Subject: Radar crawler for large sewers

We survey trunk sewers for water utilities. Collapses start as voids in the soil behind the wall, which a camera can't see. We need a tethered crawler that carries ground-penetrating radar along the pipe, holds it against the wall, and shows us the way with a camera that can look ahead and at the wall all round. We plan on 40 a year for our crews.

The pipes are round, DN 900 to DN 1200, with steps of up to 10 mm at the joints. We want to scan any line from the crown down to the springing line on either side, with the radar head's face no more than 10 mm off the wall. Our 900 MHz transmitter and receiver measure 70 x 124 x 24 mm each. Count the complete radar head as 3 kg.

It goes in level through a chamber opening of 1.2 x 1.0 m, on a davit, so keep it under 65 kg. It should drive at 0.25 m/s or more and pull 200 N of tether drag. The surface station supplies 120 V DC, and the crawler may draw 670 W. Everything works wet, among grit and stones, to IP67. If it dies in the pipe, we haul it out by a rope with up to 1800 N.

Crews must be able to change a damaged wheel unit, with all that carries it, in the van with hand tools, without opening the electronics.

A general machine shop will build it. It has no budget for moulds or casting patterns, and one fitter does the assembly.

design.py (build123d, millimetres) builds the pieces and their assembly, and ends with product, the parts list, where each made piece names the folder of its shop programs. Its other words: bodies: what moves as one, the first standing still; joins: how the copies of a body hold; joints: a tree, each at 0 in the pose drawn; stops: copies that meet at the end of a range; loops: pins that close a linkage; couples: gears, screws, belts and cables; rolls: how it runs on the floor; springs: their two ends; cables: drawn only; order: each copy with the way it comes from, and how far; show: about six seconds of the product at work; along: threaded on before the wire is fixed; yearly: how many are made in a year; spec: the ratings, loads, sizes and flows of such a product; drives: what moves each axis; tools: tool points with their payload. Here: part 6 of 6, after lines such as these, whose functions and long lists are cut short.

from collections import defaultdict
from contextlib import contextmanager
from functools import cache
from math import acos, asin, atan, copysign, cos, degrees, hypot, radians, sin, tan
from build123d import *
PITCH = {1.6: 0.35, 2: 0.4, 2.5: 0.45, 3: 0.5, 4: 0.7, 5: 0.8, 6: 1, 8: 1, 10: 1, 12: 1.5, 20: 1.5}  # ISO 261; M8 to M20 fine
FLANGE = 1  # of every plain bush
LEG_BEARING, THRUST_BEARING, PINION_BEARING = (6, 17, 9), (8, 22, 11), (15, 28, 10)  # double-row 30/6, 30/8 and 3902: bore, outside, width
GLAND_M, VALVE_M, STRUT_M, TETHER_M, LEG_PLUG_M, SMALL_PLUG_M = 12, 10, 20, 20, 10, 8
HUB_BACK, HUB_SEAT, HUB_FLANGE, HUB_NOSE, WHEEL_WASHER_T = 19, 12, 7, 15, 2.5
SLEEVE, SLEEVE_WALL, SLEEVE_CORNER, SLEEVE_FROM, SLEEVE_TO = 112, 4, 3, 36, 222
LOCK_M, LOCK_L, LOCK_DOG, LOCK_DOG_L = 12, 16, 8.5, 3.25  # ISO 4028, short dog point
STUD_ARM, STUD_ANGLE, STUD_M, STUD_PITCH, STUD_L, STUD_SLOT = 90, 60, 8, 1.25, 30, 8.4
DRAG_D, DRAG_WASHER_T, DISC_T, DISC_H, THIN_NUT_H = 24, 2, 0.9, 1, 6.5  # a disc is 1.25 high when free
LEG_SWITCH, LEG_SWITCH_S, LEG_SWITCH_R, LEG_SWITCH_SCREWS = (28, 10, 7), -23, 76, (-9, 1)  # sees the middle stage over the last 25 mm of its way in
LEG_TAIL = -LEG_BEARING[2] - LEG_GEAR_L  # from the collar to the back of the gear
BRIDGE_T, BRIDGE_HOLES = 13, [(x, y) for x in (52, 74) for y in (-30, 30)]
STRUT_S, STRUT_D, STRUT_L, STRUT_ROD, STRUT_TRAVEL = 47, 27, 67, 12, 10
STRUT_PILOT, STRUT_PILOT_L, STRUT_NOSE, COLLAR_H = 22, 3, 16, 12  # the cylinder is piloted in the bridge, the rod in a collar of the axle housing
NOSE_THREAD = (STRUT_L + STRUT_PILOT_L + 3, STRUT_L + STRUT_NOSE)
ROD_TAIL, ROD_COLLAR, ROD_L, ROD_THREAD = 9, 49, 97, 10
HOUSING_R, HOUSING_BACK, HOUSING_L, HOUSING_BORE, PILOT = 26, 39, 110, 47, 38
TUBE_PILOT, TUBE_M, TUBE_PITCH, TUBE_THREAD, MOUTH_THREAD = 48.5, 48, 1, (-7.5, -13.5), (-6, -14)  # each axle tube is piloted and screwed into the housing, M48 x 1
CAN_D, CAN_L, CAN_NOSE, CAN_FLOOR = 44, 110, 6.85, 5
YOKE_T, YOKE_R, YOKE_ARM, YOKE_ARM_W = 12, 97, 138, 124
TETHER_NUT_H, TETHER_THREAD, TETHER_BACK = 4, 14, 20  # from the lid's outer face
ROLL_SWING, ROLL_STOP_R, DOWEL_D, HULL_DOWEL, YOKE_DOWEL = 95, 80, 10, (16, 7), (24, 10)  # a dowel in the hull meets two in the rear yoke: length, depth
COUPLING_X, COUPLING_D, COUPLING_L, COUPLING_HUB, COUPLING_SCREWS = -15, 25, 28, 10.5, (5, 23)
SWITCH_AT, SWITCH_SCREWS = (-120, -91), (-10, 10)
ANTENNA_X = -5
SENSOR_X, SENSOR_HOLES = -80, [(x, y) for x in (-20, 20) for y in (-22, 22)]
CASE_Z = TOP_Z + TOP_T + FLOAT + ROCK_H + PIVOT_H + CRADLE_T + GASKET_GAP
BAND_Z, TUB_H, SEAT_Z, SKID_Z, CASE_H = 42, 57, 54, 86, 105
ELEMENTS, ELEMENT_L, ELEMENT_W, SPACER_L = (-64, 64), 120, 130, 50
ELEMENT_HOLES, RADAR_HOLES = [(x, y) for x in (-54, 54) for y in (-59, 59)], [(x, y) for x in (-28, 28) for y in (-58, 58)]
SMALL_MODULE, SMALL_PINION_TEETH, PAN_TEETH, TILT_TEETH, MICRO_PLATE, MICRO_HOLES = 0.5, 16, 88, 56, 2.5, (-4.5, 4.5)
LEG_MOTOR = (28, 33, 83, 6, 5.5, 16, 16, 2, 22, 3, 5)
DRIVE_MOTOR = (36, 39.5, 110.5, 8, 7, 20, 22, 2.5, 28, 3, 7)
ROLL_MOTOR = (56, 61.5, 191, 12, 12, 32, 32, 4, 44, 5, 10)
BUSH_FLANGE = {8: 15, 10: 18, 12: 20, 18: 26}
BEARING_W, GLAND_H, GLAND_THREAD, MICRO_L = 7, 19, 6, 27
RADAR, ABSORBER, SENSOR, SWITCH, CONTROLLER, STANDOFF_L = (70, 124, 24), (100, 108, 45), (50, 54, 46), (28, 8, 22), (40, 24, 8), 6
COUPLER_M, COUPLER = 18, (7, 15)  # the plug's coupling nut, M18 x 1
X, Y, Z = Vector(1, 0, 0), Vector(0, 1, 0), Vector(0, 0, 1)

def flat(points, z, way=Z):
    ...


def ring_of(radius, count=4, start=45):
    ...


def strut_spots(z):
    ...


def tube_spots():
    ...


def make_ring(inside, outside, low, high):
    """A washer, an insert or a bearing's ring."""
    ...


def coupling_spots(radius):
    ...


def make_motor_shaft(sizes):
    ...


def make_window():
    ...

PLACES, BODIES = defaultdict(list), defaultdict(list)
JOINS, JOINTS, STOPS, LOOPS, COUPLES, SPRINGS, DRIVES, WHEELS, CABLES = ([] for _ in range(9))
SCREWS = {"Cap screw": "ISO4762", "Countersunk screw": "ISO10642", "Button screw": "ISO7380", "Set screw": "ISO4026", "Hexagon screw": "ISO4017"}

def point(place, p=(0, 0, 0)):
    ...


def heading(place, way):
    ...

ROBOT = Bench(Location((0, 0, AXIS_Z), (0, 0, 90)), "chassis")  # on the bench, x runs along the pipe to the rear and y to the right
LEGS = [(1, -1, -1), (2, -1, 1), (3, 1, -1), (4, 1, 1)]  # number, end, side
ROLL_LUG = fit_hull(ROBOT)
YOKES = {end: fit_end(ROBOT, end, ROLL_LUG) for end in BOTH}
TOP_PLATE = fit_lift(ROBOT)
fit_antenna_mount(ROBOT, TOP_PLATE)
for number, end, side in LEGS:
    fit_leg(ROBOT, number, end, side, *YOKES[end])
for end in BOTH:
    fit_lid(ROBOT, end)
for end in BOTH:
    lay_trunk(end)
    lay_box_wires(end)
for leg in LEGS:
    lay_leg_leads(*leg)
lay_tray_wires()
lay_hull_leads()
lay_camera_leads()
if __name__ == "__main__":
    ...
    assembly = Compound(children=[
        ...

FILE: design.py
        *[place * make_motor_shaft(DRIVE_MOTOR) for place in PLACES["Wheel motor shaft"]],  # Wheel motor shaft
        *[place * make_ring(5.3, 20, 0, WHEEL_WASHER_T) for place in PLACES["Wheel washer"]],  # Wheel washer
        *[place * make_window() for place in PLACES["Window"]],  # Window
    ])


# ================================================================ Pieces
ALUMINIUM, EXTRUDED, SHEET, STAINLESS = "aluminium 6061-T6", "aluminium 6063-T6", "aluminium 5052-H32", "stainless steel 303"
MADE = [  # material, finish, pieces
    (ALUMINIUM, "aluminium", "Sleeve A, Sleeve B, End plug, Root plate, Foot bracket, Strut bridge, Strut cylinder, Strut cap, Axle housing, Axle tube, Motor flange, Motor can, Motor guard, Wheel hub, Yoke, Front yoke, Spine, "
     "Front lid, Rear lid, Drum, Hull front, Hull rear, Tie bar, Power tray, Roll mount, Hull skirt, Deck, Cross brace, Pivot block, Top block, Track, Crosshead, Lift motor bracket, Thrust block, "
     "Top plate, Hanger, Shelf, Junction box, Junction lid, Float head, Cradle, Pan plate, Tilt mount, Lens holder, Gear case, Nut cage, Lead guide, Bearing keeper, Thrust keeper, Rib block"),
    ("aluminium 7075-T6", "aluminium", "Outer bar, Inner bar"),
    (ALUMINIUM, "#aab4c0 aluminium", "Camera body, Camera fork, Cheek cover, Camera head, Bezel"),
    (ALUMINIUM, "#3a3d42 aluminium", "Camera neck"),
    (EXTRUDED, "aluminium", "Middle stage, Inner stage, Front box, Rear box"),
    (SHEET, "aluminium", "Rim half, Ground plane, Element shield, Stage cover, Stage collar, Track cover"),
    (STAINLESS, "stainless steel", "Hip washer, Cross rod, Trunnion"),
    ("stainless steel 420", "stainless steel", "Hip pin, Tow bail, Axle, Strut rod, Float rod, Centre pin, Spine ring, Neck ring"),
    ("stainless steel 304", "stainless steel", "Strut spring, Float spring, Rocker spring, Float vane"),
    ("case-hardening steel 16MnCr5", "steel", "Leg gear"),
    ("alloy steel 42CrMo4", "steel", "Roll gear, Roll pinion"),
    ("brass C360", "brass", "Pan gear, Tilt gear, Camera pinion"),
    ("phosphor bronze", "tin", "Screw block"),
    ("acetal (POM)", "#d8d8d6 plastic", "Liner, Roller, Root cap"),
    ("PET", "#d8d8d6 plastic", "Liner shim"),
    ("PA6", "#e4dfcf plastic", "Board tray"),
    ("rubber NBR", "black rubber", "Box gasket, Junction gasket, Body gasket, Cheek gasket, Head gasket, Antenna pad"),
    ("foam", "black foam", "Antenna gasket"),
    ("PA12", "#e8731a paint", "Antenna tub"),
    ("PA12", "white paint", "Antenna cover, Antenna skid"),
    ("PA12", "#e4dfcf plastic", "Trunk saddle, Trunk clamp"),
    ("FR4", "green", "Driver board, Element board"),
]


def thread(male, d, pitch, start, end):
    return {"male": male, "d": d, "pitch": pitch, "from": list(start), "to": list(end)}


def on_axis(male, d, pitch, start, end):
    return [thread(male, d, pitch, (0, 0, start), (0, 0, end))]


def holes(m, places, depth):
    return [thread(False, m, PITCH[m], point(p), point(p, (0, 0, -depth))) for p in places]


def unit(name, material, finish, grams, threads=()):
    return {"bought": name, "material": material, "finish": finish, "grams": grams, **({"threads": threads} if threads else {})}


def gear_motor(piece, name, sizes, grams, shaft_grams):
    return {piece: unit(name, "steel", "grey zinc steel", grams, holes(sizes[9], flat(ring_of(sizes[8] / 2), 0), sizes[10])), f"{piece} shaft": unit(name, "steel C45", "steel", shaft_grams)}


PLANNED_THREADS = {
    "Strut cylinder": on_axis(True, STRUT_M, PITCH[STRUT_M], *NOSE_THREAD) + on_axis(False, 22, 1, 0, 9),
    "Strut cap": on_axis(True, 22, 1, 2, 9),
    "Strut bridge": holes(STRUT_M, strut_spots(STRUT_PILOT_L + 1), BRIDGE_T - STRUT_PILOT_L - 1),
    "Strut rod": on_axis(True, 8, PITCH[8], ROD_L + 2, ROD_L + ROD_THREAD),
    "Axle housing": holes(8, strut_spots(-HOUSING_BACK), ROD_THREAD + 1.5) + [thread(False, TUBE_M, TUBE_PITCH, *[point(place, (0, 0, z)) for z in MOUTH_THREAD]) for place in tube_spots()],
    "Axle tube": on_axis(True, TUBE_M, TUBE_PITCH, *TUBE_THREAD),
    "Motor flange": on_axis(False, 42, 1, -8, -2),
    "Motor can": on_axis(True, 42, 1, 2, CAN_NOSE),
}
LEG_SCREW_SET, LIFT_SCREW_SET = "lead screw Tr8 x 2, stainless, machined ends, with tinned bronze block nut", "lead screw Tr12 x 2, stainless, machined ends, with tinned bronze flange nut"
BEVEL_SET, SPINE_BEARING = "bevel gear pair, module 1.5, 15 and 30 teeth, 8 wide, case-hardened", "ball bearing 6808-2RS, 40 x 52 x 7"
DOUBLE_ROW = "double-row angular contact ball bearing {}-2RS, {} x {} x {}, stainless"
MICRO_MOTOR, SLIP_RING = "micro metal gear motor N20, 24 V, 30 rpm, 0.06 N m, encoder", "capsule slip ring 12.4 mm, 18 ways, 1.5 A"
PUSH_PULL = "keyed push-pull connector 10 mm, 9 pins, 2 A, IP68"
PIECES = {name: {"folder": name.lower().replace(" ", "_"), "material": material, "finish": finish} for material, finish, names in MADE for name in names.split(", ")}
for name, threads in PLANNED_THREADS.items():
    PIECES[name]["threads"] = threads
for name in PLACES:
    kind, _, size = name.rpartition(" ")
    if kind in SCREWS:
        PIECES[name] = {"bought": f"{SCREWS[kind]} {size}", "finish": "stainless steel"}
    elif kind == "O-ring":
        PIECES[name] = {"bought": f"ORING {size}"}
    elif kind == "Bush":
        d, length = map(float, size.split("x"))
        sizes = f"{d:g} x {d + 2:g} x {length:g}, flange {BUSH_FLANGE[d]}"
        if d == STRUT_ROD:  # at a friction of 0.08, two thirds of one wheel's load reach the springs
            PIECES[name] = unit(f"flanged plain bush {sizes}, PTFE-lined, tinned bronze back", "bronze", "tin", round(0.33 * length + 1.3, 1))
        else:
            PIECES[name] = unit(f"flanged plain bush {sizes}, plastic", "filled pa6 with solid lubricant", "dark grey plastic", round(0.007 * d * length, 1))
PIECES |= {
    **gear_motor("Wheel motor", "planetary gear motor 36 mm with Hall encoder and flying lead, 24 V, 60 rpm, 4.2 N m, 1.7 A", DRIVE_MOTOR, 409, 11),
    **gear_motor("Lift motor", "planetary gear motor 36 mm, 24 V, 110 rpm, 1.5 N m, 1.2 A, encoder, sealed IP68", DRIVE_MOTOR, 409, 11),
    **gear_motor("Leg motor", "planetary gear motor 28 mm, 24 V, 75 rpm, 2 N m, 1.1 A, encoder, sealed IP68", LEG_MOTOR, 210, 5),
    **gear_motor("Roll motor", "planetary gear motor 56 mm, 24 V, 20 rpm, 15 N m, 2.2 A, encoder, spring-applied brake, cross-drilled shaft", ROLL_MOTOR, 1600, 35),
    "Camera motor": unit(MICRO_MOTOR, "steel", "zinc steel", 10.5, holes(1.6, flat([(x, 0) for x in MICRO_HOLES], 0), 2)),
    "Camera motor shaft": unit(MICRO_MOTOR, "steel", "steel", 0.8),
    "Leg screw": unit(LEG_SCREW_SET, "stainless steel 304", "stainless steel", 80, on_axis(True, 5, PITCH[5], LEG_TAIL - 0.5, LEG_TAIL - 7.5)),
    "Leg nut": unit(LEG_SCREW_SET, "bronze", "tin", 22),
    "Lift screw": unit(LIFT_SCREW_SET, "stainless steel 304", "stainless steel", 114, on_axis(True, STUD_M, STUD_PITCH, THRUST_BEARING[2] + 0.5, THRUST_BEARING[2] + 9)),
    "Lift nut": unit(LIFT_SCREW_SET, "bronze", "tin", 46),
    "Coupling": unit("Oldham coupling 25 x 28, bores 8 and 8, 3 N m, anodised hubs", "aluminium", "aluminium", 28, holes(4, coupling_spots(COUPLING_D / 2), (COUPLING_D - DRIVE_MOTOR[3]) / 2)),
    "Bevel pinion": unit(BEVEL_SET, "case-hardening steel 16MnCr5", "blackened steel", 28),
    "Bevel crown": unit(BEVEL_SET, "case-hardening steel 16MnCr5", "blackened steel", 76),
    **{f"Spring pin 4x{length}": unit(f"spring pin 4 x {length}, ISO 8752", "spring steel", "oiled spring steel", grams) for length, grams in ((18, 1.1), (24, 1.4))},
    "Crosshead pin": unit("grooved pin 8 x 40, ISO 8741, stainless", "stainless steel 303", "stainless steel", 15.7),
    "Rocker pin": unit("grooved pin 8 x 50, ISO 8742, stainless", "stainless steel 303", "stainless steel", 19.6),
    "Dowel 5x16": unit("dowel pin 5 m6 x 16, ISO 8734, stainless", "stainless steel 420", "stainless steel", 2.4),
    "Guide shaft": unit("precision shaft 10 h8 x 170 for plastic bushes, hard-anodised aluminium", ALUMINIUM, "#6a6d70 aluminium", 36),
    **{f"Dowel 10x{length}": unit(f"dowel pin 10 m6 x {length}, ISO 8734, stainless", "stainless steel 420", "stainless steel", round(0.6 * length, 1)) for length, _ in (HULL_DOWEL, YOKE_DOWEL)},
    **{f"{piece} bearing {ring} ring": unit(DOUBLE_ROW.format(number, *sizes), "stainless steel 420", "stainless steel", round(share * grams, 1))
       for piece, number, sizes, grams in (("Leg", "30/6", LEG_BEARING, 10), ("Thrust", "30/8", THRUST_BEARING, 20), ("Pinion", "3902", PINION_BEARING, 24)) for ring, share in (("inner", 0.3), ("outer", 0.7))},
    "Spine bearing inner ring": unit(SPINE_BEARING, "bearing steel 100Cr6", "steel", 12),
    "Spine bearing outer ring": unit(SPINE_BEARING, "bearing steel 100Cr6", "steel", 21),
    **{f"{piece} bearing {ring} ring": {"bought": f"BEARING {size}"} for piece, size in (("Axle", 6902), ("Neck", 6804)) for ring in ("inner", "outer")},
    **{f"{piece} seal": unit(f"rotary shaft seal {size} x 7, type A, nbr, stainless spring", "rubber", "black rubber", grams) for piece, size, grams in (("Axle", "15 x 26", 5.5), ("Neck", "25 x 35", 8))},
    "Spine seal": unit("rotary shaft seal 45 x 58 x 8, type DC with two sprung lips, nbr, stainless springs", "rubber", "black rubber", 17),
    "Rod wiper": unit("rod wiper seal 12 x 16 x 3, nbr in a stainless case", "rubber", "black rubber", 0.8),
    "Wheel key": unit("parallel key DIN6885 A 4 x 4 x 20, stainless", "stainless steel 316", "stainless steel", 2.4),
    "Roll key": unit("parallel key DIN6885 A 8 x 7 x 22, steel C45", "steel C45", "bright steel", 9),
    "Wheel washer": unit("shaft end washer M5, 20 x 2.5, stainless", "stainless steel 304", "stainless steel", 5.8),
    "Tyre": unit("chevron tyre 200 x 58, foam-filled", "rubber", "black rubber", 550),
    "Lock screw": unit("dog point set screw M12 x 1.5 x 16, ISO 4028, stainless, with locking patch", "stainless steel 304", "stainless steel", 10, on_axis(True, LOCK_M, PITCH[LOCK_M], 0, LOCK_L - LOCK_DOG_L)),
    "Hip stud": unit("press-in stud M8 x 30 with a knurled neck, stainless A4-80", "stainless steel 316", "stainless steel", 13, on_axis(True, STUD_M, STUD_PITCH, -SLEEVE_WALL - FLANGE - YOKE_T, -STUD_L)),
    "Friction washer": unit("friction washer 8.4 x 24 x 1, of clutch lining", "phenolic laminate", "dark brown plastic", 0.7),
    "Drag washer": unit("large washer 8.4 x 24 x 2, ISO 7093, stainless", "stainless steel 304", "stainless steel", 6.3),
    "Disc spring": unit("disc spring 16 x 8.2 x 0.9, DIN 2093 A, free height 1.25, stainless", "stainless spring steel 301", "stainless steel", 1),
    "Lock nut M8": unit("thin self-locking nut M8, 13 across flats, 6.5 high, stainless", "stainless steel 304", "stainless steel", 4, on_axis(False, STUD_M, STUD_PITCH, 0, THIN_NUT_H)),
    "Lead grommet": unit("split cable grommet for an 11 mm hole, grips 2 to 3 mm", "rubber", "black rubber", 0.7),
    "Tray grommet": unit("cable grommet for a 20 mm hole in a 10 mm wall", "rubber", "black rubber", 2),
    "Lead sleeve": unit("split cable grommet with sleeve, 11 x 34, grips 3 mm", "rubber", "black rubber", 3.7),
    "Foot clip": unit("snap-in pipe clip for 10 mm, for one M3 screw", "PA6", "light grey plastic", 1.2),
    "Deck clip": unit("edge clip for a 6 mm plate, for a 3 to 5 mm cable across the edge", "PA6", "light grey plastic", 0.6),
    "Edge clip": unit("edge clip for a 3 mm wall, for a 5 mm cable along the edge", "PA6", "light grey plastic", 0.6),
    "Cross clip": unit("edge clip for a 3 mm wall, for a 5 mm cable across the edge", "PA6", "light grey plastic", 0.6),
    "Earth tag": unit("ring terminal M4 with toothed washer, for the earth wire", "brass", "tin", 1),
    "Nut M10": {"bought": "ISO4032 M10x1", "finish": "stainless steel"},
    "Lock nut M5": {"bought": "ISO7040 M5", "finish": "stainless steel"},
    **{f"Insert M{m}": {"bought": f"INSERT M{m}x{length}"} for m, length in ((3, 4), (4, 6), (5, 8))},
    "Gland": unit("brass cable gland M12 x 1.5, IP68, cable 3 to 6.5 mm", "brass", "nickel-plated", 15, on_axis(True, 12, 1.5, 0, -GLAND_THREAD)),
    "Gland nut": unit("locknut M12 x 1.5 for cable glands", "brass", "nickel-plated", 1.5, on_axis(False, 12, 1.5, 0, 2.8)),
    "Service socket": unit("circular panel socket M12, 8 pins, 2 A, with screw cap, IP68 also when open", "brass", "nickel-plated", 32, on_axis(True, 12, 1.5, 0, -GLAND_THREAD)),
    "Angled plug": unit("angled M8 connector, 8 pins, 1.5 A, IP68: panel socket with its plug", "brass and plastic", "nickel-plated", 11, on_axis(True, SMALL_PLUG_M, PITCH[SMALL_PLUG_M], 0, -GLAND_THREAD)),
    "Leg socket": unit(f"{PUSH_PULL}: panel socket M10 x 1 with its plug", "brass and plastic", "nickel-plated", 5, on_axis(True, LEG_PLUG_M, PITCH[LEG_PLUG_M], 0, -GLAND_THREAD)),
    "Leg plug": unit(f"{PUSH_PULL}: panel socket M10 x 1 with its plug", "brass and plastic", "nickel-plated", 10),
    "Foot plug": unit(f"{PUSH_PULL}: cable socket with its plug, removable crimp contacts", "brass and plastic", "nickel-plated", 21),
    "Gas valve": unit("gas filling valve M10 x 1 with cap", "stainless steel 304", "stainless steel", 14, on_axis(True, 10, 1, 0, -8)),
    "Tether connector": unit("DC power inlet for the tether's supply: keyed bulkhead connector M20, 6 pins, 250 V, 10 A, IP68", "stainless steel 316", "stainless steel", 55,
                             on_axis(True, TETHER_M, PITCH[TETHER_M], 0, -TETHER_THREAD) + on_axis(True, COUPLER_M, 1, *COUPLER)),
    "Tether plug": unit("angled tether plug with coupling nut M18 x 1, keyed, 6 pins, 250 V, 10 A, IP68", "stainless steel 316", "stainless steel", 95, on_axis(False, COUPLER_M, 1, COUPLER[0], COUPLER[1] + 1)),
    "Tether nut": unit("locknut M20 x 1.5 for bulkhead connectors, stainless", "stainless steel 316", "stainless steel", 6, on_axis(False, TETHER_M, PITCH[TETHER_M], 0, TETHER_NUT_H)),
    "Standoff": unit("board standoff M3, 6 high, with stud", "brass", "brass", 1.4, on_axis(True, 3, 0.5, 0, -6) + on_axis(False, 3, 0.5, STANDOFF_L, 1)),
    "Spacer": unit("hexagon standoff M3 x 50, female-female, 5.5 across flats, aluminium", "aluminium", "aluminium", 3.3, on_axis(False, 3, 0.5, 0, 8) + on_axis(False, 3, 0.5, SPACER_L, SPACER_L - 8)),
    "Converter": unit("DC-DC converter, full brick, 120 V to 24 V, 600 W, fused input", "aluminium and plastic", "black plastic", 230),
    "Fuse block": unit("block of four two-way electronic fuses, 24 V: 12 A, 12 A, 8 A and 2 A, each held to 105 C", "plastic", "black plastic", 12),
    "Brake chopper": unit("shunt regulator module for a 24 V motor supply, clamps at 26.5 V, 15 A peak, with its resistor on the baseplate", "aluminium and plastic", "black plastic", 60),
    "Computer": unit("computer module with tether modem, CAN, inclinometer and pressure sensor, 24 V, 8 W", "aluminium and plastic", "dark grey plastic", 60),
    "Transmitter": unit("radar pulse transmitter 900 MHz, 24 V, 3 W", "aluminium", "aluminium", 330, holes(3, flat(RADAR_HOLES, RADAR[2]), 8)),
    "Receiver": unit("radar sampling receiver with acquisition card, 24 V, 5 W", "aluminium", "aluminium", 330, holes(3, flat(RADAR_HOLES, RADAR[2]), 8)),

    "Absorber": unit("radar absorber block 100 x 108 x 45", "foam", "dark grey foam", 40),
    "Float sensor": unit("inductive linear position sensor, 30 mm range, CAN, 24 V, 1 W, IP68", "aluminium", "aluminium", 190, holes(4, flat(SENSOR_HOLES, SENSOR[2]), 8)),
    "Leg switch": unit("flat inductive proximity switch 28 x 10 x 7, 3 mm on all metals, NPN, 24 V, IP68", "zinc", "nickel-plated", 8, holes(3, flat([(x, 0) for x in LEG_SWITCH_SCREWS], 0, -Z), LEG_SWITCH[2])),
    "Index switch": unit("Hall sensor 4 x 3 x 1.5 with flying leads, open collector, 3 to 24 V", "plastic", "black plastic", 0.1),
    "Magnet": unit("neodymium magnet 3 x 4", "neodymium", "nickel-plated", 0.2),
    "Camera controller": unit("potted CAN controller module for two small motors, with index inputs and two 12 V outputs, 24 V, 1 W", "plastic", "black plastic", 12),
    "Home switch": unit("inductive proximity switch 28 x 8 x 22, NPN, 24 V, IP68", "zinc", "nickel-plated", 19, holes(3, flat([(x, 0) for x in SWITCH_SCREWS], SWITCH[2]), 8)),
    "Slip ring": unit(SLIP_RING, "plastic", "black plastic", 7),
    "Slip ring rotor": unit(SLIP_RING, "plastic", "black plastic", 2),
    "Window": unit("sapphire window 36 x 3, anti-fog coated", "glass", "clear", 12),
    "Camera module": unit("camera module 24 x 24, 2.14 megapixels, wide-angle M12 lens 17 high, 12 V, 1.5 W", "FR4 and glass", "black plastic", 11),
    "Lamp": unit("sealed white LED lamp 8 mm, 12 V, 1 W", "aluminium and glass", "white plastic", 1),
}
EVERY_LEG = lambda joint, value: {f"{joint} {n}": value for n, _, _ in LEGS}

product = {
    "name": "Pipe radar inspection crawler",
    "yearly": 40,
    "pieces": PIECES,
    "bodies": dict(BODIES),
    "joins": JOINS,
    "joints": JOINTS,
    "stops": STOPS,
    "loops": LOOPS,
    "couples": COUPLES,
    "springs": SPRINGS,
    "drives": DRIVES,
    "rolls": {"along": heading(ROBOT.place, -X), "wheels": WHEELS},  # in a pipe all eight wheels bear; on a floor only these four
    "tools": [{"on": "Antenna skid-1", "at": point(ROBOT.place, (ANTENNA_X, 0, CASE_Z + CASE_H)), "payload_kg": 3}],
    # Rails: 120 V, 6 A from the tether, isolated, and cut at the surface by the stop button and the insulation monitor; the earth core has a screw on the rear lid and one in the hull.
    # 24 V, 25 A from the converter, which then takes 5.6 A. Each board has a feed and an electronic fuse of its own: front 12 A (6.1 rated, 10.4 at the limits), rear 12 A (5.7, 10), hull 8 A (3.8, 5.1); the computer and radar 2 A.
    # What the motors feed back, in a quick stop or when the robot is hauled, passes the fuses to the brake chopper, which holds the rail at 26.5 V.
    # The controller keeps the sum under 25 A. Each board takes its feed on two contacts a pole, makes its 3.3 V, and has a self-resetting fuse each for the sockets, the camera or brake, and either switch.
    # The three boards are alike. Each of their two axis sockets has a bridge that limits at 3.3 A and one at 1.4 A, whose currents the controller reads, two encoder inputs and a switch input.
    # No 3.3 V leaves a board by a lead: each axis socket has a short-circuit-proof 5 V of its own for the open-collector encoders, and every input is filtered and bears 24 V.
    # Front and rear boards: on each axis socket one leg, by three plugs: wheel motor (3.3 A, two pins a pole) and leg motor (1.4 A), each with its encoder, and the leg switch. The wheel motor's lead parts again at the foot.
    # Hull board: on one axis socket the lift motor (1.4 A), its encoder and home switch; on the other the roll motor (3.3 A), its encoder and index switch; the brake on the auxiliary socket, set at once if the bridge reports a fault.
    # Camera controller, on 24 V and CAN through the slip ring: both camera motors, their encoders and index switches, the camera module and the lamps.
    # Computer: the tether's data pair and the rear board's CAN by the rear trunk, the video and CAN by the front trunk, CAN to the hull board, and the lift lead to the float sensor and the radar.
    # Trunks have thin FEP cores: 2 x 1 mm2 and two pairs of 0.14; the rear one also 3 x 0.5 for the 120 V and earth, which touch no board.
    "cables": CABLES,
    "order": ROBOT.steps,
    "show": [
        {"move": {"lift": 75, **EVERY_LEG("leg", -60)}, "seconds": 1},
        {"move": {"roll": 300, "camera tilt": 60, **EVERY_LEG("leg", 0)}, "seconds": 1},
        {"move": {"lift": -6, "camera roll": 180}, "seconds": 1.2},
        {"move": {"roll": 600, "hull roll": 45}, "seconds": 1.2},
        {"move": {"roll": 900, "hull roll": -45, "camera tilt": 0}, "seconds": 1.2},
        {"move": {"hull roll": 0, "lift": 0, "camera roll": 0}, "seconds": 1},
    ],
    "spec": {"grams": 48000, "volts": 120, "watts": 670, "ip": 67,  # the mass is an estimate; the antenna's case sets the IP number
             "loads": [{"on": "Tow bail-1", "newtons": 1800, "way": heading(ROBOT.place, X)}]},
}
